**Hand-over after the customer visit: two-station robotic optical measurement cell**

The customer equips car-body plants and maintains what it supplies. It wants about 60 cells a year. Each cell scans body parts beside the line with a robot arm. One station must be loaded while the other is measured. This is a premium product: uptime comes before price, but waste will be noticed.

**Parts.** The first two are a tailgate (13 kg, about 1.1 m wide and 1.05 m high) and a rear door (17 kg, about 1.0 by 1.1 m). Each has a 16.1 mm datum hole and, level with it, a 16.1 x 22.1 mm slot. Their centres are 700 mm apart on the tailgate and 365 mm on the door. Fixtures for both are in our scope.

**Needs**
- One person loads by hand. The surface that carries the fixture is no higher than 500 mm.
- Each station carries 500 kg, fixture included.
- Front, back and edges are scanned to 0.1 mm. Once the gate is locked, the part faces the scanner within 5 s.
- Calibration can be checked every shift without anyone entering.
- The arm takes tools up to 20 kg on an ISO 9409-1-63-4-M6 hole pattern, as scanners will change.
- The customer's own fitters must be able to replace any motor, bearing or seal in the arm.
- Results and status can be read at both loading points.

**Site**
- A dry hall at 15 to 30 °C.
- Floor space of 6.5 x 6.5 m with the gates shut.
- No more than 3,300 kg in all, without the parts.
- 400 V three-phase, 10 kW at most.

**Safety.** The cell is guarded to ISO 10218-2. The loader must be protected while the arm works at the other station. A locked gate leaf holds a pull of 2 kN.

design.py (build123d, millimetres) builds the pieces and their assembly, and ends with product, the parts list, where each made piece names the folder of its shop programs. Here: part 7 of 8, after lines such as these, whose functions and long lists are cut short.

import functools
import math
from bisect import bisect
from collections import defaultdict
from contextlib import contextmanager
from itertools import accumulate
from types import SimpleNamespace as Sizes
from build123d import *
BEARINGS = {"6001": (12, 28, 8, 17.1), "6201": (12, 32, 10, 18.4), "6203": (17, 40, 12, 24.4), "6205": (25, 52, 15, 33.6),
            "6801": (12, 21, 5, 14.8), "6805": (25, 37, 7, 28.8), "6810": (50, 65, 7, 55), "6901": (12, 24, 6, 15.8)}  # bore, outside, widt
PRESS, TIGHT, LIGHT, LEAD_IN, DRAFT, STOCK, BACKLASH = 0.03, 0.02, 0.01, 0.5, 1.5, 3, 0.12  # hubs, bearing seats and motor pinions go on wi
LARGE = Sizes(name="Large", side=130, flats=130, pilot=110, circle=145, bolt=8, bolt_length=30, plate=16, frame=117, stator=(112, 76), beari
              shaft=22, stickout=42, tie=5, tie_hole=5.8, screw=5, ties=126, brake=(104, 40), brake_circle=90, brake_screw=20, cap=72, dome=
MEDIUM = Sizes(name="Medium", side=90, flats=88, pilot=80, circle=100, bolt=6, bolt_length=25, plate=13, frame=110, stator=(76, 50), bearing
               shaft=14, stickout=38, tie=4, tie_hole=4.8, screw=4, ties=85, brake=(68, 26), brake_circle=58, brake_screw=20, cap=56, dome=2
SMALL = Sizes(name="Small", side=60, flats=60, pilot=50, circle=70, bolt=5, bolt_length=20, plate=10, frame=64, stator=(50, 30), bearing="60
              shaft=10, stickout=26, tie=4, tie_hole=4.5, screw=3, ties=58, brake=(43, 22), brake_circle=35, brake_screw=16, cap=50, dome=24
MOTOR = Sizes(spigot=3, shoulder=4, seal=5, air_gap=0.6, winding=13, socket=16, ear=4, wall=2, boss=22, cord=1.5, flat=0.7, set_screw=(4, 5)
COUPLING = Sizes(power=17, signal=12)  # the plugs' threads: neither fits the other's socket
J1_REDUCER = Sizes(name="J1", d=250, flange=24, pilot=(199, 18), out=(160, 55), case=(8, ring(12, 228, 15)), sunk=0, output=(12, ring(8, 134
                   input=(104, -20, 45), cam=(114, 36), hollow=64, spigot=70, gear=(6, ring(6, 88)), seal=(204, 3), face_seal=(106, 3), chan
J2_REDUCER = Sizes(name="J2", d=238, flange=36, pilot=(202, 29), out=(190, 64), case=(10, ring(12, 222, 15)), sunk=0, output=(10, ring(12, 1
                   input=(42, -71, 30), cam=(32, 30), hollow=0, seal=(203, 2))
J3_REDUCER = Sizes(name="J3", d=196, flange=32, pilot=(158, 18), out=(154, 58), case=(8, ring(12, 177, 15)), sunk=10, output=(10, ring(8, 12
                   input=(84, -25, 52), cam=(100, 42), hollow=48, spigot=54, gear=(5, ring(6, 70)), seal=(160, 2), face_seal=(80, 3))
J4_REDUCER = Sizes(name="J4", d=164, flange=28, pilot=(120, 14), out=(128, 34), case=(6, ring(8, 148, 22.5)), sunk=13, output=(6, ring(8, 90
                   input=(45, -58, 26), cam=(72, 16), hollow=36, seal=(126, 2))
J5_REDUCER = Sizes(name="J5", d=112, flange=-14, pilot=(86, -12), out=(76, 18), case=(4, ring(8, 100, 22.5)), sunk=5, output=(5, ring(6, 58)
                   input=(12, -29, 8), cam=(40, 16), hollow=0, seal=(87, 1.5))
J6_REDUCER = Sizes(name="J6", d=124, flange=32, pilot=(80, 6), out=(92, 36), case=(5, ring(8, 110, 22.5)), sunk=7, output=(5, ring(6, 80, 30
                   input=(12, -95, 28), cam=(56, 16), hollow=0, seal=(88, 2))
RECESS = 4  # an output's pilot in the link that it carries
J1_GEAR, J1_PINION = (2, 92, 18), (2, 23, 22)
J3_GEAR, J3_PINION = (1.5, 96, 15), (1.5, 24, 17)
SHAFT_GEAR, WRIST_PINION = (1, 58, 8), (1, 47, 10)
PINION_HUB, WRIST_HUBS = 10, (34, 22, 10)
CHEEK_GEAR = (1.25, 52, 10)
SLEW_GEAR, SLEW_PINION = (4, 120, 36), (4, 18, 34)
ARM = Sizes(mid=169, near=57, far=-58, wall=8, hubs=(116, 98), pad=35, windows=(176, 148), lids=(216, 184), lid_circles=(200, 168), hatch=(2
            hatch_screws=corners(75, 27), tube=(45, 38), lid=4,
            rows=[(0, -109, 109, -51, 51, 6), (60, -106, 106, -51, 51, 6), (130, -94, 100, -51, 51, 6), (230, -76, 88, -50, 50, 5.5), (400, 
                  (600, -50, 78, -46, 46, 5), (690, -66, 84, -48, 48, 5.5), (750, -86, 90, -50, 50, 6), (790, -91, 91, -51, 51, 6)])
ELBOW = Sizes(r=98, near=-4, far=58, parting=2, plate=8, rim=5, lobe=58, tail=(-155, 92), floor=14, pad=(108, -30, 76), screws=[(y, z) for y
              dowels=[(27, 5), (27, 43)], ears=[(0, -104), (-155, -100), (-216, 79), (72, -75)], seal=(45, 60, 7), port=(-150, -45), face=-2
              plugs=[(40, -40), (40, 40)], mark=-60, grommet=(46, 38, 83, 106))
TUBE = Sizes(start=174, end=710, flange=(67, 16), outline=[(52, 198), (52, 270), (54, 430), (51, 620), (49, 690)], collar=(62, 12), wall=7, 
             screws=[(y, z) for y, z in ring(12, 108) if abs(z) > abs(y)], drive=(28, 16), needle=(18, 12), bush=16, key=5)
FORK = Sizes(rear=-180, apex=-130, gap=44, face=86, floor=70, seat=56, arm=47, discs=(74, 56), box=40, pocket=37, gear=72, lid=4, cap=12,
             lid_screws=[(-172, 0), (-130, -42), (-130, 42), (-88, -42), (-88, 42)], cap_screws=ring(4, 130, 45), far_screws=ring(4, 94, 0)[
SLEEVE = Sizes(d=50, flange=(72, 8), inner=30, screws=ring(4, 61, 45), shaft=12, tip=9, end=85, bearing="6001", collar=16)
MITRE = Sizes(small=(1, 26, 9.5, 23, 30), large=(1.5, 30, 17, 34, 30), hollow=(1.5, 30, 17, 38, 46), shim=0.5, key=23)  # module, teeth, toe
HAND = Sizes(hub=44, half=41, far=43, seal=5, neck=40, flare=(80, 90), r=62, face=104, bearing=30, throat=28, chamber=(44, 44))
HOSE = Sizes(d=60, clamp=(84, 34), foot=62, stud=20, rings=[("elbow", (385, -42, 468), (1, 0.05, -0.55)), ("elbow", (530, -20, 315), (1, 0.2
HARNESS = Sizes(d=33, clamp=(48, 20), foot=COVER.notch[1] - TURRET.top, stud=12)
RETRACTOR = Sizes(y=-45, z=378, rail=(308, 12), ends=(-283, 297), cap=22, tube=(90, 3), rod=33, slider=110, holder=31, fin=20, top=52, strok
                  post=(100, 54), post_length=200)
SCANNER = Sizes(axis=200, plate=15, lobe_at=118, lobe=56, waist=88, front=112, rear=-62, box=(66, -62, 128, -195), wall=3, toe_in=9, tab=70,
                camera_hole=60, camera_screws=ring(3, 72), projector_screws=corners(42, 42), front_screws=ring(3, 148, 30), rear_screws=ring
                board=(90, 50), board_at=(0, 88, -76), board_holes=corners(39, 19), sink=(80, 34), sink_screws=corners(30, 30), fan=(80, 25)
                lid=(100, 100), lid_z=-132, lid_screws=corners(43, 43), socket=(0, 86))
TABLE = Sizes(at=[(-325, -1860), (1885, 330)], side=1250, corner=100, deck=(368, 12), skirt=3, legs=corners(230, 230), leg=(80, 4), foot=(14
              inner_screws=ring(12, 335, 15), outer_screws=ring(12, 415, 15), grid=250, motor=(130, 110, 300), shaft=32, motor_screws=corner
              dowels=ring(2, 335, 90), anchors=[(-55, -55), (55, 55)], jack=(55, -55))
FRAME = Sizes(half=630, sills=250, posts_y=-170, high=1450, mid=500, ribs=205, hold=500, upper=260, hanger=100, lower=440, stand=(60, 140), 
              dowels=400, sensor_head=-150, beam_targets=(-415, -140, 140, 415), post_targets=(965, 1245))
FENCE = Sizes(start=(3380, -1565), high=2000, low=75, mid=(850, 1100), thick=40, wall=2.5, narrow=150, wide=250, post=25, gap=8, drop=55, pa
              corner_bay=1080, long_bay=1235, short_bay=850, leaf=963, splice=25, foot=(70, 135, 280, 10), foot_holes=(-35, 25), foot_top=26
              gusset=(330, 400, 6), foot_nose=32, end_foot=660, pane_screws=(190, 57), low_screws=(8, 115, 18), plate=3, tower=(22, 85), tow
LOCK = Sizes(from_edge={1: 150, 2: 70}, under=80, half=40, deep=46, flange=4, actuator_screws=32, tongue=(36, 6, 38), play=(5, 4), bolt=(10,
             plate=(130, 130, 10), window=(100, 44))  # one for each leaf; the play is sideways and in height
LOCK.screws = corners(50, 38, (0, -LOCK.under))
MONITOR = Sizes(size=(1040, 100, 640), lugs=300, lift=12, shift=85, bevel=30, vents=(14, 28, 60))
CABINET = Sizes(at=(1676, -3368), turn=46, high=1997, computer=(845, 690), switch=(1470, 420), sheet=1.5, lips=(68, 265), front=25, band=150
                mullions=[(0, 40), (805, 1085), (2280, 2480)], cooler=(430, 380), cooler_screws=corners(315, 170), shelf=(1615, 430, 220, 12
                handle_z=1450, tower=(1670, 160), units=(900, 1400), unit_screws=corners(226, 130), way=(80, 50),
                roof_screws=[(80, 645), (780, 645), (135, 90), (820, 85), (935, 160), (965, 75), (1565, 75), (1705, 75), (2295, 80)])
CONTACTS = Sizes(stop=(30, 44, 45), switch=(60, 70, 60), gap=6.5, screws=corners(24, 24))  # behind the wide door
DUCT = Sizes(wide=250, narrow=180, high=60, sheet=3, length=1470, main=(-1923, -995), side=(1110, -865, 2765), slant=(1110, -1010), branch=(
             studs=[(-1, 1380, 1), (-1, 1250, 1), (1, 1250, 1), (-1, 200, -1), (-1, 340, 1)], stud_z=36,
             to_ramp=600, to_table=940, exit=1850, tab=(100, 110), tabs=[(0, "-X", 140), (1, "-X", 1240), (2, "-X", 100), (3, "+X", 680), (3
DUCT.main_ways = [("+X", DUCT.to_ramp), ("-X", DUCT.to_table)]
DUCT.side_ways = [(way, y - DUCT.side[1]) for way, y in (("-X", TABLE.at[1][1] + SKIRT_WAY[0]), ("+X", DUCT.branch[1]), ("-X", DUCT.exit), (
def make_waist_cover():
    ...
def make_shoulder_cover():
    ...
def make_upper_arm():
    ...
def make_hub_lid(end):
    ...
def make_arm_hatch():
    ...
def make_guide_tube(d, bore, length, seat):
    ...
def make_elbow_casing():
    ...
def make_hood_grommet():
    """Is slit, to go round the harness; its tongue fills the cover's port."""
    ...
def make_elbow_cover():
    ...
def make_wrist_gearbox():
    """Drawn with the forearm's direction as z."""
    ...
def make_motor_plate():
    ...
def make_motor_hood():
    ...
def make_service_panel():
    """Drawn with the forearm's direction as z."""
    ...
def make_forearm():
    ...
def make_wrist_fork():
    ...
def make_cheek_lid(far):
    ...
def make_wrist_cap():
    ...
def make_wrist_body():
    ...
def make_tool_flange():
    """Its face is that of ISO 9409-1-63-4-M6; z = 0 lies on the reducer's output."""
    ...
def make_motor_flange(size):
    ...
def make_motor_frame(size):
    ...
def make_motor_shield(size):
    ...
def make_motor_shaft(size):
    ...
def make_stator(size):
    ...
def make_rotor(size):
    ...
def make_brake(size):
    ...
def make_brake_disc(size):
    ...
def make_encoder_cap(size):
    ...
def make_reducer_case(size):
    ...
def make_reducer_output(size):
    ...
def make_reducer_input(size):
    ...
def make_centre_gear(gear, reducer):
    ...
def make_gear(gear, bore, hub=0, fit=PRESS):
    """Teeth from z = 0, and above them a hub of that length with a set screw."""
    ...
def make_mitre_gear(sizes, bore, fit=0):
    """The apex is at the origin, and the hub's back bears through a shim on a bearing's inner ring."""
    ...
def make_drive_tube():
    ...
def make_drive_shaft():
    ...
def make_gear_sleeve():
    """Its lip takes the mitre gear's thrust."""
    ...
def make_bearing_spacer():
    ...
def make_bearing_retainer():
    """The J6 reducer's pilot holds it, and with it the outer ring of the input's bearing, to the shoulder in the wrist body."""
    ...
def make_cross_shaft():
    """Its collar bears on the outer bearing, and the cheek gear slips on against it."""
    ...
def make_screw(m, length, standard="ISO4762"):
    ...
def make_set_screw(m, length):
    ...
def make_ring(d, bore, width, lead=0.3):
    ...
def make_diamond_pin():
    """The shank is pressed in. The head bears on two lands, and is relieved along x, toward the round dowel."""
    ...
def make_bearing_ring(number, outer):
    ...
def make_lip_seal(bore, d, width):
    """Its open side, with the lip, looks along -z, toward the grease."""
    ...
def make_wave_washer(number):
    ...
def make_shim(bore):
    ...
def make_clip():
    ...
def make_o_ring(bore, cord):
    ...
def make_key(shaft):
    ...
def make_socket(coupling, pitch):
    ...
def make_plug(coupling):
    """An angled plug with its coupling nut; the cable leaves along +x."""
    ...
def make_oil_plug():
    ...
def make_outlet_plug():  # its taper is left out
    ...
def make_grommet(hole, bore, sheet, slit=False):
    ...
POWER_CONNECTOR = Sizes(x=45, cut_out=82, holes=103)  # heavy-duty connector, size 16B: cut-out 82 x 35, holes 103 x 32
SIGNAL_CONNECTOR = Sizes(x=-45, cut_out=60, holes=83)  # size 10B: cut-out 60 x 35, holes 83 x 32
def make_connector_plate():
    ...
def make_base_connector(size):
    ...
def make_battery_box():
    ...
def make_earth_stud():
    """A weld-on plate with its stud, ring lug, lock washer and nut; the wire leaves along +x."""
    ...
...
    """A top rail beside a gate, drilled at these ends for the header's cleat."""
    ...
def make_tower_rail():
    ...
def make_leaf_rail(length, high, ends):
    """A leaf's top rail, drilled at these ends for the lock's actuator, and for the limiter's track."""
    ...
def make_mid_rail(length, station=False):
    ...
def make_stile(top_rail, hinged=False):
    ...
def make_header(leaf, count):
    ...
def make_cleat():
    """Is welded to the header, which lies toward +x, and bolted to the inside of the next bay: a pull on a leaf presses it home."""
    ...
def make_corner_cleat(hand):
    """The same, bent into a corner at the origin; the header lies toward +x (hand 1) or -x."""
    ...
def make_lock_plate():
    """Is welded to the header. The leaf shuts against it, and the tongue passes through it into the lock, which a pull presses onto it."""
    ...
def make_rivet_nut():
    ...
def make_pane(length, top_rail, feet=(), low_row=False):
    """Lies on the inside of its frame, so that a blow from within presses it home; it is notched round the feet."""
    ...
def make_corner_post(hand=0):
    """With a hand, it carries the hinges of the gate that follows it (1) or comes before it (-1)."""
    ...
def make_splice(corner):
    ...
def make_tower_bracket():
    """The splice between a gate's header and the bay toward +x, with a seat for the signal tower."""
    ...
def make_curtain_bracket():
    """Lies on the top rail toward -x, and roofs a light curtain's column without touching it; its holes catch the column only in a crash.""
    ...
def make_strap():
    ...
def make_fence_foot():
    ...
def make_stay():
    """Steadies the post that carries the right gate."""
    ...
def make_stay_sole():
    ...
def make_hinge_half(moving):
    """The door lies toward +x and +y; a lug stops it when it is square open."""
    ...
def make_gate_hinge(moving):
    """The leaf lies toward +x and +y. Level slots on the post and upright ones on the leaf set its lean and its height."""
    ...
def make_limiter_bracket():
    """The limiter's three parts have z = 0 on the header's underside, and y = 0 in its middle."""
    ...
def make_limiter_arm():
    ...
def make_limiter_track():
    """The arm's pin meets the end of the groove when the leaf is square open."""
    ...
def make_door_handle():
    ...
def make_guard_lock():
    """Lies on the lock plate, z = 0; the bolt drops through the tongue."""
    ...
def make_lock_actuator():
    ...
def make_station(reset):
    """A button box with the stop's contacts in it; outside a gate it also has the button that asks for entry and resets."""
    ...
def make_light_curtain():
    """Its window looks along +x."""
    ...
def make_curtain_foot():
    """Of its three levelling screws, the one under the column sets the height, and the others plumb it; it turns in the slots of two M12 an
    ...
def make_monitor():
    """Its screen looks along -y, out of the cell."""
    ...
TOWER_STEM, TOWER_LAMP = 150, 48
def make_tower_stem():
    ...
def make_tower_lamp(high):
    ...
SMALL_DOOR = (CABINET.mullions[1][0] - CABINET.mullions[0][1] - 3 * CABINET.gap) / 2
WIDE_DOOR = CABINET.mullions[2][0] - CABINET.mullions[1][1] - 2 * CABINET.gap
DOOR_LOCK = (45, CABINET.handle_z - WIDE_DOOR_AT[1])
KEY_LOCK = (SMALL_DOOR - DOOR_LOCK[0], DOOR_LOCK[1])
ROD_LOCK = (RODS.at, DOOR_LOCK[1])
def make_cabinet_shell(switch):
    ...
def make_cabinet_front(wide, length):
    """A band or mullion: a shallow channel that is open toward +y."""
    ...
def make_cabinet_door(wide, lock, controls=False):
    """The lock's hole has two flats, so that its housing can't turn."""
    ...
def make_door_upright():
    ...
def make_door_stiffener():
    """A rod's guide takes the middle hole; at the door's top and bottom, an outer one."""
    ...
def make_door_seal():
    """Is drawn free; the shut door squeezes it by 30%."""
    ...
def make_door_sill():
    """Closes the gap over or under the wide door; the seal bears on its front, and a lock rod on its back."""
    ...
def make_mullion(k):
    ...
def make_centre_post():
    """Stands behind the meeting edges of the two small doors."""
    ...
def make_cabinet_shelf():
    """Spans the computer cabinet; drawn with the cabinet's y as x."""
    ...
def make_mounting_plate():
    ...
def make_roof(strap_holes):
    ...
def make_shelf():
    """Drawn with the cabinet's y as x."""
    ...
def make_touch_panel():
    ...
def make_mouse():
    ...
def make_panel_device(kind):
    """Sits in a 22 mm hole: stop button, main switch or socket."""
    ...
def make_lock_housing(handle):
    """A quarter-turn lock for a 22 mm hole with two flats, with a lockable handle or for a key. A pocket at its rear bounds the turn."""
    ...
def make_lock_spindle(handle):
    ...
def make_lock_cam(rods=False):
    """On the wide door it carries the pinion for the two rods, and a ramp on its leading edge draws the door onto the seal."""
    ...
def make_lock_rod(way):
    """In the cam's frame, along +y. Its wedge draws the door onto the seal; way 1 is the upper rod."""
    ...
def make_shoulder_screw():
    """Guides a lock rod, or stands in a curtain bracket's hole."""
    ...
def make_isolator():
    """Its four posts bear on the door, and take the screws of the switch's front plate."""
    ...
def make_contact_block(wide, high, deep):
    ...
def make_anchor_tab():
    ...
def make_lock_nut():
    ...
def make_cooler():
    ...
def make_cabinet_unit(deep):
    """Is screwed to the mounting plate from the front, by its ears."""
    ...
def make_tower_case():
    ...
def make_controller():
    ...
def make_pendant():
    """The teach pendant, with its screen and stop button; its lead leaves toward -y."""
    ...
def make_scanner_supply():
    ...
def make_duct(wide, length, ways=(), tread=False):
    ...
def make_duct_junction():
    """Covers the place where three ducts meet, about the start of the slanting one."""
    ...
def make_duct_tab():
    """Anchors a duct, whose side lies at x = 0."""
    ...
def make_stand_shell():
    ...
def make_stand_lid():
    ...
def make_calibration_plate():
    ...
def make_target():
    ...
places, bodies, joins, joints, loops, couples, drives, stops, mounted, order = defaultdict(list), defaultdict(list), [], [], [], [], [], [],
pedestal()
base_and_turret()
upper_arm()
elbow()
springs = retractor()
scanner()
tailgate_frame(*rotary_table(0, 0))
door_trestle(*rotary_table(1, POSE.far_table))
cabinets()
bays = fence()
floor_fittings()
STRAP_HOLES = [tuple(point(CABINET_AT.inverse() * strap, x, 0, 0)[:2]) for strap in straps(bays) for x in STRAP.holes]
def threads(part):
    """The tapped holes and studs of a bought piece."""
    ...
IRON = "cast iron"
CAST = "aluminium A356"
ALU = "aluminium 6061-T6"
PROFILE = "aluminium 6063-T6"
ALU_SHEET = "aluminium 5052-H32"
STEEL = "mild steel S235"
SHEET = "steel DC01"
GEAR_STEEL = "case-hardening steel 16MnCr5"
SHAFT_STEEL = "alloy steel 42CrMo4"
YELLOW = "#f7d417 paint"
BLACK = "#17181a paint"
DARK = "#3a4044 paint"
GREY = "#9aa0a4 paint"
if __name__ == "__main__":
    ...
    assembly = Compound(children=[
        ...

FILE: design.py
        *[place * make_gear(J1_PINION, LARGE.shaft, PINION_HUB) for place in places["J1 pinion"]],  # J1 pinion
        *[place * make_set_screw(*MOTOR.set_screw) for place in places["Set screw"]],  # Set screw
        *[place * make_o_ring(LARGE.pilot + 1, MOTOR.cord) for place in places["Large motor O-ring"]],  # Large motor O-ring
        *[place * make_plug(COUPLING.power) for place in places["Plug"]],  # Plug
        *[place * make_plug(COUPLING.signal) for place in places["Signal plug"]],  # Signal plug
        *[place * make_reducer_case(J2_REDUCER) for place in places["J2 reducer case"]],  # J2 reducer case
        *[place * make_reducer_output(J2_REDUCER) for place in places["J2 reducer output"]],  # J2 reducer output
        *[place * make_reducer_input(J2_REDUCER) for place in places["J2 reducer input"]],  # J2 reducer input
        *[place * make_o_ring(*J2_REDUCER.seal) for place in places["J2 O-ring"]],  # J2 O-ring
        *[place * make_connector_plate() for place in places["Connector plate"]],  # Connector plate
        *[place * make_earth_stud() for place in places["Earth stud"]],  # Earth stud
        *[place * make_base_connector(POWER_CONNECTOR) for place in places["Base connector"]],  # Base connector
        *[place * make_base_connector(SIGNAL_CONNECTOR) for place in places["Encoder connector"]],  # Encoder connector
        *[place * make_battery_box() for place in places["Battery box"]],  # Battery box
        *[place * make_waist_cover() for place in places["Waist cover"]],  # Waist cover
        *[place * make_shoulder_cover() for place in places["Shoulder cover"]],  # Shoulder cover
        *[place * make_upper_arm() for place in places["Upper arm"]],  # Upper arm
        *[place * make_guide_tube(*ARM.tube, ARM.mid - ARM.pad - ELBOW.near, ARM.near - RECESS - ARM.pad) for place in places["J3 guide tube"]],  # J3 guide tube
        *[place * make_arm_hatch() for place in places["Arm hatch"]],  # Arm hatch
        *[place * make_ring(20, 10.5, 2, 0) for place in places["Washer"]],  # Washer
        *[place * make_hub_lid(0) for place in places["Shoulder lid"]],  # Shoulder lid
        *[place * make_grommet(46, 36, ARM.lid) for place in places["Grommet"]],  # Grommet
        *[place * make_elbow_casing() for place in places["Elbow casing"]],  # Elbow casing
        *[place * make_lip_seal(*ELBOW.seal) for place in places["J3 seal"]],  # J3 seal
        *[place * make_reducer_case(J3_REDUCER) for place in places["J3 reducer case"]],  # J3 reducer case
        *[place * make_reducer_output(J3_REDUCER) for place in places["J3 reducer output"]],  # J3 reducer output
        *[place * make_reducer_input(J3_REDUCER) for place in places["J3 reducer input"]],  # J3 reducer input
        *[place * make_centre_gear(J3_GEAR, J3_REDUCER) for place in places["J3 gear"]],  # J3 gear
        *[place * make_o_ring(*J3_REDUCER.seal) for place in places["J3 O-ring"]],  # J3 O-ring
        *[place * make_o_ring(*J3_REDUCER.face_seal) for place in places["J3 output O-ring"]],  # J3 output O-ring
        *[place * make_motor_flange(MEDIUM) for place in places["Medium motor flange"]],  # Medium motor flange
        *[place * make_lip_seal(BEARINGS[MEDIUM.bearing][0], MEDIUM.seal, MOTOR.seal) for place in places["Medium motor seal"]],  # Medium motor seal
        *[place * make_motor_shaft(MEDIUM) for place in places["Medium motor shaft"]],  # Medium motor shaft
        *[place * make_rotor(MEDIUM) for place in places["Medium rotor"]],  # Medium rotor
        *[place * make_bearing_ring("6203", False) for place in places["Bearing 6203 inner"]],  # Bearing 6203 inner
        *[place * make_bearing_ring("6203", True) for place in places["Bearing 6203 outer"]],  # Bearing 6203 outer
        *[place * make_wave_washer("6203") for place in places["Wave washer 6203"]],  # Wave washer 6203
        *[place * make_motor_frame(MEDIUM) for place in places["Medium motor frame"]],  # Medium motor frame
        *[place * make_stator(MEDIUM) for place in places["Medium stator"]],  # Medium stator
        *[place * make_motor_shield(MEDIUM) for place in places["Medium motor shield"]],  # Medium motor shield
        *[place * make_brake(MEDIUM) for place in places["Medium brake"]],  # Medium brake
        *[place * make_brake_disc(MEDIUM) for place in places["Medium brake disc"]],  # Medium brake disc
        *[place * make_encoder_cap(MEDIUM) for place in places["Medium encoder cap"]],  # Medium encoder cap
        *[place * make_key(14) for place in places["Key 14"]],  # Key 14
        *[place * make_gear(J3_PINION, MEDIUM.shaft, PINION_HUB) for place in places["J3 pinion"]],  # J3 pinion
        *[place * make_o_ring(MEDIUM.pilot + 1, MOTOR.cord) for place in places["Medium motor O-ring"]],  # Medium motor O-ring
        *[place * make_elbow_cover() for place in places["Elbow cover"]],  # Elbow cover
        *[place * make_ring(8, 0, 24, 0.8) for place in places["Dowel 8x24"]],  # Dowel 8x24
        *[place * make_wrist_gearbox() for place in places["Wrist gearbox"]],  # Wrist gearbox
        *[place * make_reducer_case(J4_REDUCER) for place in places["J4 reducer case"]],  # J4 reducer case
        *[place * make_reducer_output(J4_REDUCER) for place in places["J4 reducer output"]],  # J4 reducer output
        *[place * make_reducer_input(J4_REDUCER) for place in places["J4 reducer input"]],  # J4 reducer input
        *[place * make_key(45) for place in places["Key 45"]],  # Key 45
        *[place * make_gear(SHAFT_GEAR, J4_REDUCER.input[0]) for place in places["J4 gear"]],  # J4 gear
        *[place * make_o_ring(*J4_REDUCER.seal) for place in places["J4 O-ring"]],  # J4 O-ring
        *[place * make_forearm() for place in places["Forearm"]],  # Forearm
        *[place * make_bearing_ring("6805", False) for place in places["Bearing 6805 inner"]],  # Bearing 6805 inner
        *[place * make_bearing_ring("6805", True) for place in places["Bearing 6805 outer"]],  # Bearing 6805 outer
        *[place * make_wave_washer("6805") for place in places["Wave washer 6805"]],  # Wave washer 6805
        *[place * make_drive_tube() for place in places["Drive tube"]],  # Drive tube
        *[place * make_key(25) for place in places["Key 25"]],  # Key 25
        *[place * make_shim(25) for place in places["Shim 25"]],  # Shim 25
        *[place * make_mitre_gear(MITRE.hollow, 25, PRESS) for place in places["Hollow mitre gear"]],  # Hollow mitre gear
        *[place * make_ring(TUBE.drive[1] - 0.05, SLEEVE.shaft + 0.1, TUBE.bush) for place in places["Steady bush"]],  # Steady bush
        *[place * make_ring(TUBE.needle[0], SLEEVE.shaft + 0.03, TUBE.needle[1]) for place in places["Needle bearing"]],  # Needle bearing
        *[place * make_drive_shaft() for place in places["Drive shaft"]],  # Drive shaft
        *[place * make_bearing_ring("6801", False) for place in places["Bearing 6801 inner"]],  # Bearing 6801 inner
        *[place * make_bearing_ring("6801", True) for place in places["Bearing 6801 outer"]],  # Bearing 6801 outer
        *[place * make_key(12) for place in places["Key 12"]],  # Key 12
        *[place * make_shim(SLEEVE.shaft) for place in places["Shim 12"]],  # Shim 12
        *[place * make_mitre_gear(MITRE.small, SLEEVE.shaft) for place in places["Small mitre gear"]],  # Small mitre gear
        *[place * make_gear(SHAFT_GEAR, 25) for place in places["J5 gear"]],  # J5 gear
        *[place * make_gear(SHAFT_GEAR, SLEEVE.shaft, fit=LIGHT) for place in places["J6 gear"]],  # J6 gear
        *[place * make_motor_plate() for place in places["Motor plate"]],  # Motor plate
        *[place * make_bearing_ring("6901", False) for place in places["Bearing 6901 inner"]],  # Bearing 6901 inner
        *[place * make_bearing_ring("6901", True) for place in places["Bearing 6901 outer"]],  # Bearing 6901 outer
        *[place * make_wave_washer("6901") for place in places["Wave washer 6901"]],  # Wave washer 6901
        *[place * make_motor_flange(SMALL) for place in places["Small motor flange"]],  # Small motor flange
        *[place * make_lip_seal(BEARINGS[SMALL.bearing][0], SMALL.seal, MOTOR.seal) for place in places["Small motor seal"]],  # Small motor seal
        *[place * make_motor_shaft(SMALL) for place in places["Small motor shaft"]],  # Small motor shaft
        *[place * make_rotor(SMALL) for place in places["Small rotor"]],  # Small rotor
        *[place * make_bearing_ring("6001", False) for place in places["Bearing 6001 inner"]],  # Bearing 6001 inner
        *[place * make_bearing_ring("6001", True) for place in places["Bearing 6001 outer"]],  # Bearing 6001 outer
        *[place * make_wave_washer("6001") for place in places["Wave washer 6001"]],  # Wave washer 6001
        *[place * make_motor_frame(SMALL) for place in places["Small motor frame"]],  # Small motor frame
        *[place * make_stator(SMALL) for place in places["Small stator"]],  # Small stator
        *[place * make_motor_shield(SMALL) for place in places["Small motor shield"]],  # Small motor shield
        *[place * make_brake(SMALL) for place in places["Small brake"]],  # Small brake
        *[place * make_brake_disc(SMALL) for place in places["Small brake disc"]],  # Small brake disc
        *[place * make_encoder_cap(SMALL) for place in places["Small encoder cap"]],  # Small encoder cap

        *[place * make_key(10) for place in places["Key 10"]],  # Key 10
        *[place * make_gear(WRIST_PINION, SMALL.shaft, WRIST_HUBS[2]) for place in places["J6 pinion"]],  # J6 pinion
        *[place * make_o_ring(SMALL.pilot + 1, MOTOR.cord) for place in places["Small motor O-ring"]],  # Small motor O-ring
        *[place * make_gear(WRIST_PINION, SMALL.shaft, WRIST_HUBS[1]) for place in places["J5 pinion"]],  # J5 pinion
        *[place * make_gear(WRIST_PINION, SMALL.shaft, WRIST_HUBS[0]) for place in places["J4 pinion"]],  # J4 pinion
        *[place * make_wrist_fork() for place in places["Wrist fork"]],  # Wrist fork
        *[place * make_wrist_body() for place in places["Wrist body"]],  # Wrist body
        *[place * make_bearing_ring("6810", False) for place in places["Bearing 6810 inner"]],  # Bearing 6810 inner
        *[place * make_bearing_ring("6810", True) for place in places["Bearing 6810 outer"]],  # Bearing 6810 outer
        *[place * make_lip_seal(*BEARINGS["6810"][:2], HAND.seal) for place in places["J5 seal"]],  # J5 seal
        *[place * make_reducer_case(J6_REDUCER) for place in places["J6 reducer case"]],  # J6 reducer case
        *[place * make_reducer_output(J6_REDUCER) for place in places["J6 reducer output"]],  # J6 reducer output
        *[place * make_reducer_input(J6_REDUCER) for place in places["J6 reducer input"]],  # J6 reducer input
        *[place * make_o_ring(*J6_REDUCER.seal) for place in places["J6 O-ring"]],  # J6 O-ring
        *[place * make_tool_flange() for place in places["Tool flange"]],  # Tool flange
        *[place * make_ring(6, 0, 16, 0.6) for place in places["Dowel 6x16"]],  # Dowel 6x16
        *[place * make_reducer_case(J5_REDUCER) for place in places["J5 reducer case"]],  # J5 reducer case
        *[place * make_reducer_output(J5_REDUCER) for place in places["J5 reducer output"]],  # J5 reducer output
        *[place * make_reducer_input(J5_REDUCER) for place in places["J5 reducer input"]],  # J5 reducer input
        *[place * make_o_ring(*J5_REDUCER.seal) for place in places["J5 O-ring"]],  # J5 O-ring
        *[place * make_gear(CHEEK_GEAR, SLEEVE.shaft, fit=-TIGHT) for place in places["Cheek gear"]],  # Cheek gear
        *[place * make_clip() for place in places["E-clip"]],  # E-clip
        *[place * make_gear_sleeve() for place in places["Gear sleeve"]],  # Gear sleeve
        *[place * make_bearing_spacer() for place in places["Bearing spacer"]],  # Bearing spacer
        *[place * make_bearing_retainer() for place in places["Bearing retainer"]],  # Bearing retainer
        *[place * make_bearing_ring("6201", False) for place in places["Bearing 6201 inner"]],  # Bearing 6201 inner
        *[place * make_bearing_ring("6201", True) for place in places["Bearing 6201 outer"]],  # Bearing 6201 outer
        *[place * make_cross_shaft() for place in places["Cross shaft"]],  # Cross shaft
        *[place * make_mitre_gear(MITRE.large, SLEEVE.shaft, LIGHT) for place in places["Large mitre gear"]],  # Large mitre gear
        *[place * make_ring(12, 0, 30, 1.2) for place in places["Dowel 12x30"]],  # Dowel 12x30
        *[place * make_diamond_pin() for place in places["Diamond pin"]],  # Diamond pin
        *[place * make_ring(SLEEVE.shaft + 3, SLEEVE.shaft + 0.1, FORK.gear + 1 - FORK.floor) for place in places["Spacer ring"]],  # Spacer ring
        *[place * make_gear(CHEEK_GEAR, BEARINGS[SLEEVE.bearing][1], fit=TIGHT) for place in places["Idler gear"]],  # Idler gear
        *[place * make_cheek_lid(0) for place in places["Near cheek lid"]],  # Near cheek lid
        *[place * make_wrist_cap() for place in places["Wrist cap"]],  # Wrist cap
        *[place * make_cheek_lid(1) for place in places["Far cheek lid"]],  # Far cheek lid
        *[place * make_motor_hood() for place in places["Motor hood"]],  # Motor hood
        *[place * make_hood_grommet() for place in places["Hood grommet"]],  # Hood grommet
        *[place * make_service_panel() for place in places["Service panel"]],  # Service panel
        *[place * make_hub_lid(1) for place in places["Elbow lid"]],  # Elbow lid
        *[place * make_riser() for place in places["Riser"]],  # Riser
        *[place * make_retractor_rail() for place in places["Retractor rail"]],  # Retractor rail
        *[place * make_post(30, RETRACTOR.post_length, 10) for place in places["Hose post"]],  # Hose post
        *[place * make_retractor_cap() for place in places["Retractor cap"]],  # Retractor cap
        *[place * make_retractor_rod() for place in places["Retractor rod"]],  # Retractor rod
        *[place * make_retractor_slider() for place in places["Retractor slider"]],  # Retractor slider
        *[place * make_retractor_spring() for place in places["Retractor spring"]],  # Retractor spring
        *[place * make_retractor_tube() for place in places["Retractor tube"]],  # Retractor tube
        *[place * make_scanner_mount() for place in places["Scanner mount"]],  # Scanner mount
        *[place * make_scanner_foot() for place in places["Scanner foot"]],  # Scanner foot
        *[place * make_hose_bracket() for place in places["Hose bracket"]],  # Hose bracket
        *[place * make_ball_joint() for place in places["Hose ball joint"]],  # Hose ball joint
        *[place * make_scanner_frame() for place in places["Scanner frame"]],  # Scanner frame
        *[place * make_camera() for place in places["Camera"]],  # Camera
        *[place * make_projector() for place in places["Projector"]],  # Projector
        *[place * make_heat_sink() for place in places["Heat sink"]],  # Heat sink
        *[place * make_standoff(-SCANNER.board_at[2]) for place in places["Standoff"]],  # Standoff
        *[place * make_scanner_board() for place in places["Scanner board"]],  # Scanner board
        *[place * make_front_shell() for place in places["Front shell"]],  # Front shell
        *[place * make_rear_shell() for place in places["Rear shell"]],  # Rear shell
        *[place * make_fan() for place in places["Fan"]],  # Fan
        *[place * make_panel_device("socket") for place in places["Scanner socket"]],  # Scanner socket
        *[place * make_lock_nut() for place in places["Lock nut"]],  # Lock nut
        *[place * make_scanner_lid() for place in places["Scanner lid"]],  # Scanner lid
        *[place * make_lobe_cap() for place in places["Lobe cap"]],  # Lobe cap
        *[place * make_table_deck() for place in places["Table deck"]],  # Table deck
        *[place * make_table_leg() for place in places["Table leg"]],  # Table leg
        *[place * make_table_foot() for place in places["Table foot"]],  # Table foot
        *[place * make_set_screw(12, 25) for place in places["Levelling screw"]],  # Levelling screw
        *[place * make_park_switch() for place in places["Park switch"]],  # Park switch
        *[place * make_table_motor() for place in places["Table motor"]],  # Table motor
        *[place * make_table_motor_shaft() for place in places["Table motor shaft"]],  # Table motor shaft
        *[place * make_key(32) for place in places["Key 32"]],  # Key 32
        *[place * make_gear(SLEW_PINION, TABLE.shaft, fit=-TIGHT) for place in places["Table pinion"]],  # Table pinion
        *[place * make_ring(40, 9, 3) for place in places["End washer"]],  # End washer
        *[place * make_platter() for place in places["Platter"]],  # Platter
        *[place * make_rest() for place in places["Park flag"]],  # Park flag
        *[place * make_slewing_ring(False) for place in places["Slewing ring inner"]],  # Slewing ring inner
        *[place * make_slewing_ring(True) for place in places["Slewing ring outer"]],  # Slewing ring outer
        *[place * make_hub_cover() for place in places["Hub cover"]],  # Hub cover
        *[place * make_socket(COUPLING.signal, 1.5) for place in places["Sensor socket"]],  # Sensor socket
        *[place * make_table_skirt() for place in places["Table skirt"]],  # Table skirt
        *[place * make_grommet(DUCT.hole[0], 34, DUCT.sheet, True) for place in places["Duct grommet"]],  # Duct grommet
        *[place * make_light_strip() for place in places["Light strip"]],  # Light strip
        *[place * make_frame_sill() for place in places["Frame sill"]],  # Frame sill
        *[place * make_frame_rib() for place in places["Frame rib"]],  # Frame rib
        *[place * make_frame_post() for place in places["Frame post"]],  # Frame post
        *[place * make_brace() for place in places["Brace"]],  # Brace
        *[place * make_mid_beam() for place in places["Mid beam"]],  # Mid beam
        *[place * make_top_beam() for place in places["Top beam"]],  # Top beam
        *[place * make_eye_bolt() for place in places["Eye bolt"]],  # Eye bolt
        *[place * make_hanger() for place in places["Hanger"]],  # Hanger
        *[place * make_part_sensor() for place in places["Part sensor"]],  # Part sensor
        *[place * make_sensor_head() for place in places["Sensor head"]],  # Sensor head
        *[place * make_post(30, FRAME.stand[0], 10) for place in places["Locator 60"]],  # Locator 60
        *[place * make_rest() for place in places["Pot magnet"]],  # Pot magnet
        *[place * make_post(30, FRAME.stand[1], 10) for place in places["Locator 140"]],  # Locator 140
        *[place * make_locating_pin() for place in places["Locating pin"]],  # Locating pin
        *[place * make_target_plate() for place in places["Target plate"]],  # Target plate
        *[place * make_tailgate() for place in places["Tailgate"]],  # Tailgate
        *[place * make_trestle_post() for place in places["Trestle post"]],  # Trestle post
        *[place * make_trestle_foot() for place in places["Trestle foot"]],  # Trestle foot
        *[place * make_trestle_tie() for place in places["Trestle tie"]],  # Trestle tie
        *[place * make_trestle_rail() for place in places["Trestle rail"]],  # Trestle rail
        *[place * make_mast() for place in places["Mast"]],  # Mast
        *[place * make_mast_head() for place in places["Mast head"]],  # Mast head
        *[place * make_clamp_base() for place in places["Clamp base"]],  # Clamp base
        *[place * make_clamp_arm() for place in places["Clamp arm"]],  # Clamp arm
        *[place * make_clamp_pad() for place in places["Clamp pad"]],  # Clamp pad
        *[place * make_car_door() for place in places["Car door"]],  # Car door
        *[place * make_duct(DUCT.wide, DUCT.length, DUCT.main_ways, True) for place in places["Tread duct"]],  # Tread duct
        *[place * make_duct(DUCT.narrow, DUCT.side[2], DUCT.side_ways) for place in places["Side duct"]],  # Side duct
        *[place * make_duct(DUCT.narrow, DUCT.branch[2]) for place in places["Branch duct"]],  # Branch duct
        *[place * make_duct_tab() for place in places["Duct tab"]],  # Duct tab
        *[place * make_duct_junction() for place in places["Duct junction"]],  # Duct junction
        *[place * make_earth_stud() for place in places["Duct earth stud"]],  # Duct earth stud
        *[place * make_stand_shell() for place in places["Stand shell"]],  # Stand shell
        *[place * make_stand_lid() for place in places["Stand lid"]],  # Stand lid
        *[place * make_anchor_tab() for place in places["Anchor tab"]],  # Anchor tab
        *[place * make_calibration_plate() for place in places["Calibration plate"]],  # Calibration plate
        *[place * make_target() for place in places["Target"]],  # Target
        *[place * make_controller() for place in places["Controller"]],  # Controller
        *[place * make_scanner_supply() for place in places["Scanner supply"]],  # Scanner supply
        *[place * make_pendant() for place in places["Teach pendant"]],  # Teach pendant
        *[place * make_cabinet_shell(0) for place in places["Computer cabinet"]],  # Computer cabinet
        *[place * make_cabinet_shell(1) for place in places["Switch cabinet"]],  # Switch cabinet
        *[place * make_cabinet_front(CABINET.band, CABINET.end) for place in places["Cabinet band"]],  # Cabinet band
        *[place * make_mullion(0) for place in places["Mullion 40"]],  # Mullion 40
        *[place * make_mullion(1) for place in places["Mullion 280"]],  # Mullion 280
        *[place * make_mullion(2) for place in places["Mullion 200"]],  # Mullion 200
        *[place * make_cabinet_shelf() for place in places["Cabinet shelf"]],  # Cabinet shelf
        *[place * make_centre_post() for place in places["Centre post"]],  # Centre post
        *[place * make_mounting_plate() for place in places["Mounting plate"]],  # Mounting plate
        *[place * make_roof(STRAP_HOLES) for place in places["Cabinet roof"]],  # Cabinet roof
        *[place * make_cooler() for place in places["Cooler"]],  # Cooler
        *[place * make_grommet(CABINET.way[0], 70, CABINET.sheet) for place in places["Cabinet grommet"]],  # Cabinet grommet
        *[place * make_tower_case() for place in places["Uninterruptible supply"]],  # Uninterruptible supply
        *[place * make_tower_case() for place in places["Computer"]],  # Computer
        *[place * make_cabinet_unit(180) for place in places["Power panel"]],  # Power panel
        *[place * make_cabinet_unit(120) for place in places["Safety controller"]],  # Safety controller
        *[place * make_cabinet_door(SMALL_DOOR, KEY_LOCK) for place in places["Small door"]],  # Small door
        *[place * make_lock_housing(False) for place in places["Key lock"]],  # Key lock
        *[place * make_lock_spindle(False) for place in places["Key lock insert"]],  # Key lock insert
        *[place * make_lock_cam() for place in places["Lock cam"]],  # Lock cam
        *[place * make_hinge_half(False) for place in places["Steel hinge pin half"]],  # Steel hinge pin half
        *[place * make_hinge_half(True) for place in places["Steel hinge eye half"]],  # Steel hinge eye half
        *[place * make_cabinet_door(SMALL_DOOR, DOOR_LOCK) for place in places["Locking door"]],  # Locking door
        *[place * make_lock_housing(True) for place in places["Door lock"]],  # Door lock
        *[place * make_lock_spindle(True) for place in places["Lock handle"]],  # Lock handle
        *[place * make_cabinet_door(WIDE_DOOR, ROD_LOCK, True) for place in places["Wide door"]],  # Wide door
        *[place * make_door_upright() for place in places["Door upright"]],  # Door upright
        *[place * make_door_stiffener() for place in places["Door stiffener"]],  # Door stiffener
        *[place * make_door_sill() for place in places["Door sill"]],  # Door sill
        *[place * make_door_seal() for place in places["Door seal"]],  # Door seal
        *[place * make_lock_cam(True) for place in places["Rod cam"]],  # Rod cam
        *[place * make_lock_rod(1) for place in places["Upper rod"]],  # Upper rod
        *[place * make_lock_rod(-1) for place in places["Lower rod"]],  # Lower rod
        *[place * make_shoulder_screw() for place in places["Shoulder screw"]],  # Shoulder screw
        *[place * make_shelf() for place in places["Shelf"]],  # Shelf
        *[place * make_touch_panel() for place in places["Touch panel"]],  # Touch panel
        *[place * make_grommet(22.4, 9, CABINET.sheet) for place in places["Door grommet"]],  # Door grommet
        *[place * make_panel_device("stop") for place in places["Stop button"]],  # Stop button
        *[place * make_contact_block(*CONTACTS.stop) for place in places["Contact block"]],  # Contact block
        *[place * make_panel_device("switch") for place in places["Main switch"]],  # Main switch
        *[place * make_isolator() for place in places["Isolator"]],  # Isolator
        *[place * make_mouse() for place in places["Mouse"]],  # Mouse
        *[place * make_tower_lamp(TOWER_LAMP) for place in places["Amber lamp"]],  # Amber lamp
        *[place * make_tower_lamp(TOWER_LAMP) for place in places["Buzzer lamp"]],  # Buzzer lamp
        *[place * make_tower_stem() for place in places["Tower stem"]],  # Tower stem
        *[place * make_tower_lamp(12) for place in places["Tower top"]],  # Tower top
        *[place * make_bay_rail(FENCE.short_bay) for place in places["Rail 850"]],  # Rail 850
        *[place * make_stile(FENCE.wide) for place in places["Short stile"]],  # Short stile
        *[place * make_mid_rail(FENCE.short_bay) for place in places["Mid rail 850"]],  # Mid rail 850
        *[place * make_mid_rail(FENCE.short_bay, True) for place in places["Station rail"]],  # Station rail
        *[place * make_tower_rail() for place in places["Tower rail"]],  # Tower rail
        *[place * make_cleat_rail(FENCE.short_bay, FENCE.narrow, (1,)) for place in places["Cleat rail"]],  # Cleat rail
        *[place * make_cleat_rail(FENCE.long_bay, FENCE.narrow, (1,), MONITOR.shift) for place in places["Monitor rail 1235"]],  # Monitor rail 1235
        *[place * make_cleat_rail(FENCE.corner_bay, FENCE.narrow, (-1,), 0) for place in places["Monitor rail 1080"]],  # Monitor rail 1080
        *[place * make_curtain_bracket() for place in places["Curtain bracket"]],  # Curtain bracket
        *[place * make_fence_foot() for place in places["Fence foot"]],  # Fence foot
        *[place * make_bay_rail(FENCE.corner_bay, 0) for place in places["Corner rail 1080"]],  # Corner rail 1080
        *[place * make_stile(FENCE.narrow) for place in places["Stile"]],  # Stile
        *[place * make_stile(FENCE.narrow, True) for place in places["Door stile"]],  # Door stile
        *[place * make_stile(FENCE.wide, True) for place in places["Gate stile"]],  # Gate stile
        *[place * make_mid_rail(FENCE.corner_bay) for place in places["Mid rail 1080"]],  # Mid rail 1080
        *[place * make_corner_post() for place in places["Corner post"]],  # Corner post
        *[place * make_corner_post(-1) for place in places["Right gate post"]],  # Right gate post
        *[place * make_corner_post(1) for place in places["Front gate post"]],  # Front gate post
        *[place * make_bay_rail(FENCE.long_bay) for place in places["Rail 1235"]],  # Rail 1235
        *[place * make_mid_rail(FENCE.long_bay) for place in places["Mid rail 1235"]],  # Mid rail 1235
        *[place * make_bay_rail(FENCE.long_bay, MONITOR.shift) for place in places["Corner rail 1235"]],  # Corner rail 1235
        *[place * make_end_rail() for place in places["End rail"]],  # End rail
        *[place * make_side_rail() for place in places["Side rail"]],  # Side rail
        *[place * make_header(FENCE.leaf, 2) for place in places["Gate header"]],  # Gate header
        *[place * make_cleat() for place in places["Header cleat"]],  # Header cleat
        *[place * make_lock_plate() for place in places["Lock plate"]],  # Lock plate
        *[place * make_corner_cleat(-1) for place in places["Right corner cleat"]],  # Right corner cleat
        *[place * make_corner_cleat(1) for place in places["Front corner cleat"]],  # Front corner cleat
        *[place * make_guard_lock() for place in places["Guard lock"]],  # Guard lock
        *[place * make_ring(LOCK.bolt[0], 0, LOCK.bolt[1], 1) for place in places["Lock bolt"]],  # Lock bolt
        *[place * make_lock_actuator() for place in places["Lock actuator"]],  # Lock actuator
        *[place * make_rail(FENCE.leaf, FENCE.narrow) for place in places["Rail 963"]],  # Rail 963
        *[place * make_mid_rail(FENCE.leaf) for place in places["Mid rail 963"]],  # Mid rail 963
        *[place * make_leaf_rail(FENCE.leaf, FENCE.wide, (-1, 1)) for place in places["Leaf rail"]],  # Leaf rail
        *[place * make_door_handle() for place in places["Door handle"]],  # Door handle
        *[place * make_gate_hinge(False) for place in places["Hinge pin half"]],  # Hinge pin half
        *[place * make_gate_hinge(True) for place in places["Hinge eye half"]],  # Hinge eye half
        *[place * make_rivet_nut() for place in places["Rivet nut"]],  # Rivet nut
        *[place * make_limiter_bracket() for place in places["Limiter bracket"]],  # Limiter bracket
        *[place * make_limiter_arm() for place in places["Limiter arm"]],  # Limiter arm
        *[place * make_limiter_track() for place in places["Limiter track"]],  # Limiter track
        *[place * make_header(FENCE.long_bay, 1) for place in places["Door header"]],  # Door header
        *[place * make_leaf_rail(FENCE.long_bay, FENCE.narrow, (1,)) for place in places["Door rail"]],  # Door rail
        *[place * make_splice(False) for place in places["Splice"]],  # Splice
        *[place * make_splice(True) for place in places["Corner splice"]],  # Corner splice
        *[place * make_tower_bracket() for place in places["Tower bracket"]],  # Tower bracket
        *[place * make_strap() for place in places["Fence strap"]],  # Fence strap
        *[place * make_monitor() for place in places["Monitor"]],  # Monitor
        *[place * make_tower_lamp(TOWER_LAMP) for place in places["Green lamp"]],  # Green lamp
        *[place * make_tower_lamp(TOWER_LAMP) for place in places["Red lamp"]],  # Red lamp
        *[place * make_tower_lamp(TOWER_LAMP) for place in places["White lamp"]],  # White lamp
        *[place * make_stay_sole() for place in places["Stay sole"]],  # Stay sole
        *[place * make_stay() for place in places["Stay"]],  # Stay
        *[place * make_pane(FENCE.short_bay, FENCE.wide, foot_places(FENCE.short_bay)) for place in places["Pane 850 short"]],  # Pane 850 short
        *[place * make_pane(FENCE.corner_bay, FENCE.narrow, foot_places(FENCE.corner_bay, 0)) for place in places["Pane 1080"]],  # Pane 1080
        *[place * make_pane(FENCE.short_bay, FENCE.narrow, foot_places(FENCE.short_bay)) for place in places["Pane 850"]],  # Pane 850
        *[place * make_pane(FENCE.long_bay, FENCE.narrow, foot_places(FENCE.long_bay), True) for place in places["Pane 1235"]],  # Pane 1235
        *[place * make_pane(FENCE.long_bay, FENCE.narrow, foot_places(FENCE.long_bay, MONITOR.shift)) for place in places["Corner pane"]],  # Corner pane
        *[place * make_pane(FENCE.short_bay, FENCE.wide, END_FEET) for place in places["End pane"]],  # End pane
        *[place * make_pane(FENCE.leaf, FENCE.wide) for place in places["Pane 963 short"]],  # Pane 963 short
        *[place * make_pane(FENCE.long_bay, FENCE.narrow) for place in places["Door pane"]],  # Door pane
        *[place * make_station(True) for place in places["Gate station"]],  # Gate station
        *[place * make_station(False) for place in places["Stop station"]],  # Stop station
        *[place * make_light_curtain() for place in places["Light curtain"]],  # Light curtain
        *[place * make_curtain_foot() for place in places["Curtain foot"]],  # Curtain foot
        *[place * make_screw(4, 12, "ISO7380") for place in places["Button screw M4x12"]],  # Button screw M4x12
        *[place * make_screw(5, 12, "ISO7380") for place in places["Button screw M5x12"]],  # Button screw M5x12
        *[place * make_screw(6, 12, "ISO7380") for place in places["Button screw M6x12"]],  # Button screw M6x12
        *[place * make_screw(8, 20, "ISO7380") for place in places["Button screw M8x20"]],  # Button screw M8x20
        *[place * make_screw(3, 10) for place in places["Screw M3x10"]],  # Screw M3x10
        *[place * make_screw(3, 16) for place in places["Screw M3x16"]],  # Screw M3x16
        *[place * make_screw(4, 12) for place in places["Screw M4x12"]],  # Screw M4x12
        *[place * make_screw(4, 20) for place in places["Screw M4x20"]],  # Screw M4x20
        *[place * make_screw(4, 80) for place in places["Screw M4x80"]],  # Screw M4x80
        *[place * make_screw(4, 130) for place in places["Screw M4x130"]],  # Screw M4x130
        *[place * make_screw(5, 16) for place in places["Screw M5x16"]],  # Screw M5x16
        *[place * make_screw(5, 20) for place in places["Screw M5x20"]],  # Screw M5x20
        *[place * make_screw(5, 35) for place in places["Screw M5x35"]],  # Screw M5x35
        *[place * make_screw(5, 140) for place in places["Screw M5x140"]],  # Screw M5x140
        *[place * make_screw(6, 16) for place in places["Screw M6x16"]],  # Screw M6x16
        *[place * make_screw(6, 25) for place in places["Screw M6x25"]],  # Screw M6x25
        *[place * make_screw(6, 35) for place in places["Screw M6x35"]],  # Screw M6x35
        *[place * make_screw(8, 25) for place in places["Screw M8x25"]],  # Screw M8x25
        *[place * make_screw(8, 30) for place in places["Screw M8x30"]],  # Screw M8x30
        *[place * make_screw(8, 35) for place in places["Screw M8x35"]],  # Screw M8x35
        *[place * make_screw(8, 50) for place in places["Screw M8x50"]],  # Screw M8x50
        *[place * make_screw(8, 70) for place in places["Screw M8x70"]],  # Screw M8x70
        *[place * make_screw(10, 35) for place in places["Screw M10x35"]],  # Screw M10x35
        *[place * make_screw(10, 50) for place in places["Screw M10x50"]],  # Screw M10x50
        *[place * make_screw(10, 55) for place in places["Screw M10x55"]],  # Screw M10x55
        *[place * make_screw(10, 70) for place in places["Screw M10x70"]],  # Screw M10x70
        *[place * make_screw(12, 35) for place in places["Screw M12x35"]],  # Screw M12x35
        *[place * make_screw(16, 45) for place in places["Screw M16x45"]],  # Screw M16x45
        *[place * make_screw(2.2, 6.5, "TAPPING") for place in places["Tapping screw 2.2x6.5"]],  # Tapping screw 2.2x6.5
        *[place * make_screw(2.9, 9.5, "TAPPING") for place in places["Tapping screw 2.9x9.5"]],  # Tapping screw 2.9x9.5
        *[place * make_screw(6.3, 22, "TAPPING") for place in places["Tapping screw 6.3x22"]],  # Tapping screw 6.3x22
    ])

    product = {
        "name": "Two-station robotic optical measurement cell",
        "yearly": 60,
        "pieces": {
            "Floor plate": {"folder": "floor_plate", "material": STEEL, "finish": GREY},
            "Column": {"folder": "column", "material": STEEL, "finish": DARK},
            "Pedestal top": {"folder": "pedestal_top", "material": STEEL, "finish": DARK},
            "Column gusset": {"folder": "column_gusset", "material": STEEL, "finish": DARK},
            "Adapter plate": {"folder": "adapter_plate", "material": STEEL, "finish": GREY},
            "Hose clamp": {"bought": "gripping holder for 60 mm conduit, M10 stud", "grams": 160, "finish": "black plastic", "threads": threads(make_hose_clamp(HOSE))},
            "Hose guide": {"bought": "sliding guide for 60 mm conduit, M10 stud", "grams": 150, "finish": "black plastic", "threads": threads(make_hose_clamp(HOSE, False))},
            "Hose ring": {"bought": "clip-on protector ring for 60 mm conduit", "grams": 45, "finish": "black plastic"},
            "Ramp": {"folder": "ramp", "material": SHEET, "finish": BLACK},
            "Ramp cheek": {"folder": "ramp_cheek", "material": SHEET, "finish": BLACK},
            "Base": {"folder": "base", "material": IRON, "finish": DARK},
            "J1 guide tube": {"folder": "j1_guide_tube", "material": "steel C45", "finish": "steel"},
            "Stop buffer": {"folder": "stop_buffer", "material": "steel C45", "finish": "blackened steel"},
            "Buffer sleeve": {"bought": "polyurethane buffer sleeve 24x36 for a 20 mm pin, 90 Shore A", "grams": 6, "material": "rubber", "finish": "black rubber"},
            "Turret": {"folder": "turret", "material": IRON, "finish": YELLOW},
            "J1 seal": {"bought": "shaft seal 60x75x8 NBR", "grams": 14, "material": "rubber", "finish": "black rubber"},
            "Oil plug": {"bought": "screw plug DIN 908 M10x1", "grams": 6, "material": "steel", "finish": "zinc steel", "threads": threads(make_oil_plug())},
            "Outlet plug": {"bought": "taper screw plug DIN 906 M12x1.5, coated with sealant", "grams": 7, "material": "steel", "finish": "zinc steel", "threads": threads(make_outlet_plug())},
            "Harness clamp": {"bought": "hinged cable holder for a 33 mm bundle, M10 stud", "grams": 45, "finish": "black plastic", "threads": threads(make_hose_clamp(HARNESS))},
            "J1 reducer case": {"bought": "hollow two-stage cycloidal reducer 980 N m, 36.75:1, with main bearings", "grams": 5200, "material": "steel", "finish": "steel"},
            "J1 reducer output": {"bought": "hollow two-stage cycloidal reducer 980 N m, 36.75:1, with main bearings", "grams": 6100, "material": "steel", "finish": "steel", "threads": threads(make_reducer_output(J1_REDUCER))},
            "J1 reducer input": {"bought": "hollow two-stage cycloidal reducer 980 N m, 36.75:1, with main bearings", "grams": 2800, "material": "steel", "finish": "steel", "threads": threads(make_reducer_input(J1_REDUCER))},
            "J1 gear": {"folder": "j1_gear", "material": GEAR_STEEL, "finish": "steel"},
            "J1 O-ring": {"bought": "ORING 204x3"},
            "J1 output O-ring": {"bought": "ORING 106x3"},
            "Large motor flange": {"folder": "large_motor_flange", "material": ALU, "finish": BLACK},
            "Large motor seal": {"bought": "shaft seal 25x40x5 NBR", "grams": 5, "material": "rubber", "finish": "black rubber"},
            "Large motor shaft": {"folder": "large_motor_shaft", "material": SHAFT_STEEL, "finish": "steel"},
            "Large rotor": {"bought": "frameless servo motor, 2.5 kW 400 V, 12 N m, 26 N m peak at 20 A, 5000 rpm at most", "grams": 2050, "material": "steel", "finish": "steel"},
            "Bearing 6205 inner": {"bought": "BEARING 6205"},
            "Bearing 6205 outer": {"bought": "BEARING 6205"},
            "Wave washer 6205": {"bought": "wave spring washer for a 52 mm bearing, 3 high when free, 130 N at 1.5", "grams": 4, "material": "spring steel", "finish": "steel"},
            "Large motor frame": {"folder": "large_motor_frame", "material": PROFILE, "finish": BLACK},
            "Large stator": {"bought": "frameless servo motor, 2.5 kW 400 V, 12 N m, 26 N m peak at 20 A, 5000 rpm at most", "grams": 3560, "material": "steel", "finish": "copper"},
            "Socket": {"bought": "keyed M17 power socket with M16x1.5 stem, 3 + PE 630 V 20 A and 2 brake poles", "grams": 18, "material": "brass", "finish": "nickel", "threads": threads(make_socket(COUPLING.power, 1.5))},
            "Large motor shield": {"folder": "large_motor_shield", "material": ALU, "finish": BLACK},
            "Large brake": {"bought": "spring-applied holding brake 24 V 24 W, 18 N m", "grams": 2000, "material": "steel", "finish": "zinc steel"},
            "Large brake disc": {"bought": "spring-applied holding brake 24 V 24 W, 18 N m", "grams": 110, "material": "steel", "finish": "steel"},
            "Magnet holder": {"folder": "magnet_holder", "material": "brass C360", "finish": "brass"},
            "Encoder magnet": {"bought": "MAGNET 6x3"},
            "Large encoder cap": {"folder": "large_encoder_cap", "material": "PA12", "finish": "#c8201c plastic"},
            "Encoder socket": {"bought": "keyed M12 encoder socket with thread-forming M16x1.5 stem, 8 poles 30 V", "grams": 14, "material": "brass", "finish": "nickel", "threads": threads(make_socket(COUPLING.signal, -1.5))},
            "Encoder board": {"folder": "encoder_board", "material": "FR4", "finish": "green"},
            "Key 22": {"bought": "parallel key DIN 6885 A 6x6x22", "grams": 6, "material": "steel", "finish": "steel"},
            "J1 pinion": {"folder": "j1_pinion", "material": GEAR_STEEL, "finish": "steel"},
            "Set screw": {"bought": "ISO4026 M4x5"},
            "Large motor O-ring": {"bought": "ORING 111x1.5"},

            "Plug": {"bought": "keyed angled M17 power plug, 3 + PE 630 V 20 A and 2 brake poles", "grams": 40, "material": "zinc", "finish": "nickel", "threads": threads(make_plug(COUPLING.power))},
            "Signal plug": {"bought": "keyed angled M12 signal plug, 8 poles 30 V", "grams": 25, "material": "zinc", "finish": "nickel", "threads": threads(make_plug(COUPLING.signal))},
            "J2 reducer case": {"bought": "two-stage cycloidal reducer 1600 N m, 156:1, with main bearings", "grams": 5200, "material": "steel", "finish": "steel"},
            "J2 reducer output": {"bought": "two-stage cycloidal reducer 1600 N m, 156:1, with main bearings", "grams": 16000, "material": "steel", "finish": "steel", "threads": threads(make_reducer_output(J2_REDUCER))},
            "J2 reducer input": {"bought": "two-stage cycloidal reducer 1600 N m, 156:1, with main bearings", "grams": 850, "material": "steel", "finish": "steel", "threads": threads(make_reducer_input(J2_REDUCER))},
            "J2 O-ring": {"bought": "ORING 203x2"},
            "Connector plate": {"folder": "connector_plate", "material": STEEL, "finish": DARK},
            "Earth stud": {"bought": "weld-on earth stud M6 with ring lug, lock washer and nut", "grams": 36, "material": "steel", "finish": "copper"},
            "Base connector": {"bought": "heavy-duty connector size 16B with hood and cable gland, 32 poles + PE, 16 A continuous, 500 V", "grams": 420, "material": "aluminium", "finish": GREY},
            "Encoder connector": {"bought": "heavy-duty connector size 10B with hood and cable gland, 42 poles + PE, 10 A 250 V", "grams": 320, "material": "aluminium", "finish": GREY},
            "Battery box": {"bought": "encoder back-up battery box with four 1.5 V C cells in two pairs, 3 V", "grams": 330, "finish": "black plastic"},
            "Waist cover": {"folder": "waist_cover", "material": CAST, "finish": YELLOW},
            "Shoulder cover": {"folder": "shoulder_cover", "material": CAST, "finish": YELLOW},
            "Upper arm": {"folder": "upper_arm", "material": CAST, "finish": YELLOW},
            "J3 guide tube": {"folder": "j3_guide_tube", "material": "steel C45", "finish": "steel"},
            "Arm hatch": {"folder": "arm_hatch", "material": ALU_SHEET, "finish": YELLOW},
            "Washer": {"bought": "ISO7089 M10"},
            "Shoulder lid": {"folder": "shoulder_lid", "material": ALU_SHEET, "finish": YELLOW},
            "Grommet": {"bought": "cable grommet 46 x 4", "grams": 10, "material": "rubber", "finish": "black rubber"},
            "Elbow casing": {"folder": "elbow_casing", "material": CAST, "finish": YELLOW},
            "J3 seal": {"bought": "shaft seal 45x60x7 NBR", "grams": 10, "material": "rubber", "finish": "black rubber"},
            "J3 reducer case": {"bought": "hollow two-stage cycloidal reducer 600 N m, 40:1, with main bearings", "grams": 3000, "material": "steel", "finish": "steel"},
            "J3 reducer output": {"bought": "hollow two-stage cycloidal reducer 600 N m, 40:1, with main bearings", "grams": 7200, "material": "steel", "finish": "steel", "threads": threads(make_reducer_output(J3_REDUCER))},
            "J3 reducer input": {"bought": "hollow two-stage cycloidal reducer 600 N m, 40:1, with main bearings", "grams": 2600, "material": "steel", "finish": "steel", "threads": threads(make_reducer_input(J3_REDUCER))},
            "J3 gear": {"folder": "j3_gear", "material": GEAR_STEEL, "finish": "steel"},
            "J3 O-ring": {"bought": "ORING 160x2"},
            "J3 output O-ring": {"bought": "ORING 80x3"},
            "Medium motor flange": {"folder": "medium_motor_flange", "material": ALU, "finish": BLACK},
            "Medium motor seal": {"bought": "shaft seal 17x30x5 NBR", "grams": 3, "material": "rubber", "finish": "black rubber"},
            "Medium motor shaft": {"folder": "medium_motor_shaft", "material": SHAFT_STEEL, "finish": "steel"},
            "Medium rotor": {"bought": "frameless servo motor, 1.4 kW 400 V, 4.5 N m, 13 N m peak at 10 A, 5000 rpm at most", "grams": 810, "material": "steel", "finish": "steel"},
            "Bearing 6203 inner": {"bought": "BEARING 6203"},
            "Bearing 6203 outer": {"bought": "BEARING 6203"},
            "Wave washer 6203": {"bought": "wave spring washer for a 40 mm bearing, 3 high when free, 90 N at 1.5", "grams": 2.5, "material": "spring steel", "finish": "steel"},
            "Medium motor frame": {"folder": "medium_motor_frame", "material": PROFILE, "finish": BLACK},
            "Medium stator": {"bought": "frameless servo motor, 1.4 kW 400 V, 4.5 N m, 13 N m peak at 10 A, 5000 rpm at most", "grams": 1820, "material": "steel", "finish": "copper"},
            "Medium motor shield": {"folder": "medium_motor_shield", "material": ALU, "finish": BLACK},
            "Medium brake": {"bought": "spring-applied holding brake 24 V 14 W, 6 N m", "grams": 520, "material": "steel", "finish": "zinc steel"},
            "Medium brake disc": {"bought": "spring-applied holding brake 24 V 14 W, 6 N m", "grams": 45, "material": "steel", "finish": "steel"},
            "Medium encoder cap": {"folder": "medium_encoder_cap", "material": "PA12", "finish": "#c8201c plastic"},
            "Key 14": {"bought": "parallel key DIN 6885 A 5x5x22", "grams": 4, "material": "steel", "finish": "steel"},
            "J3 pinion": {"folder": "j3_pinion", "material": GEAR_STEEL, "finish": "steel"},
            "Medium motor O-ring": {"bought": "ORING 81x1.5"},
            "Elbow cover": {"folder": "elbow_cover", "material": CAST, "finish": YELLOW},
            "Dowel 8x24": {"bought": "ISO2338 8x24"},
            "Wrist gearbox": {"folder": "wrist_gearbox", "material": ALU, "finish": YELLOW},
            "J4 reducer case": {"bought": "hollow strain wave reducer 153 N m, 80:1, with crossed roller bearing", "grams": 2100, "material": "steel", "finish": BLACK},
            "J4 reducer output": {"bought": "hollow strain wave reducer 153 N m, 80:1, with crossed roller bearing", "grams": 2300, "material": "steel", "finish": "steel", "threads": threads(make_reducer_output(J4_REDUCER))},
            "J4 reducer input": {"bought": "hollow strain wave reducer 153 N m, 80:1, with crossed roller bearing", "grams": 370, "material": "steel", "finish": "steel", "threads": threads(make_reducer_input(J4_REDUCER))},
            "Key 45": {"bought": "parallel key DIN 6885 A 3x3x8", "grams": 0.5, "material": "steel", "finish": "steel"},
            "J4 gear": {"folder": "j4_gear", "material": GEAR_STEEL, "finish": "steel"},
            "J4 O-ring": {"bought": "ORING 126x2"},
            "Forearm": {"folder": "forearm", "material": CAST, "finish": YELLOW},
            "Bearing 6805 inner": {"bought": "sealed deep-groove ball bearing 6805-2RS, 25x37x7", "grams": 9, "material": "steel", "finish": "steel"},
            "Bearing 6805 outer": {"bought": "sealed deep-groove ball bearing 6805-2RS, 25x37x7", "grams": 13, "material": "steel", "finish": "steel"},
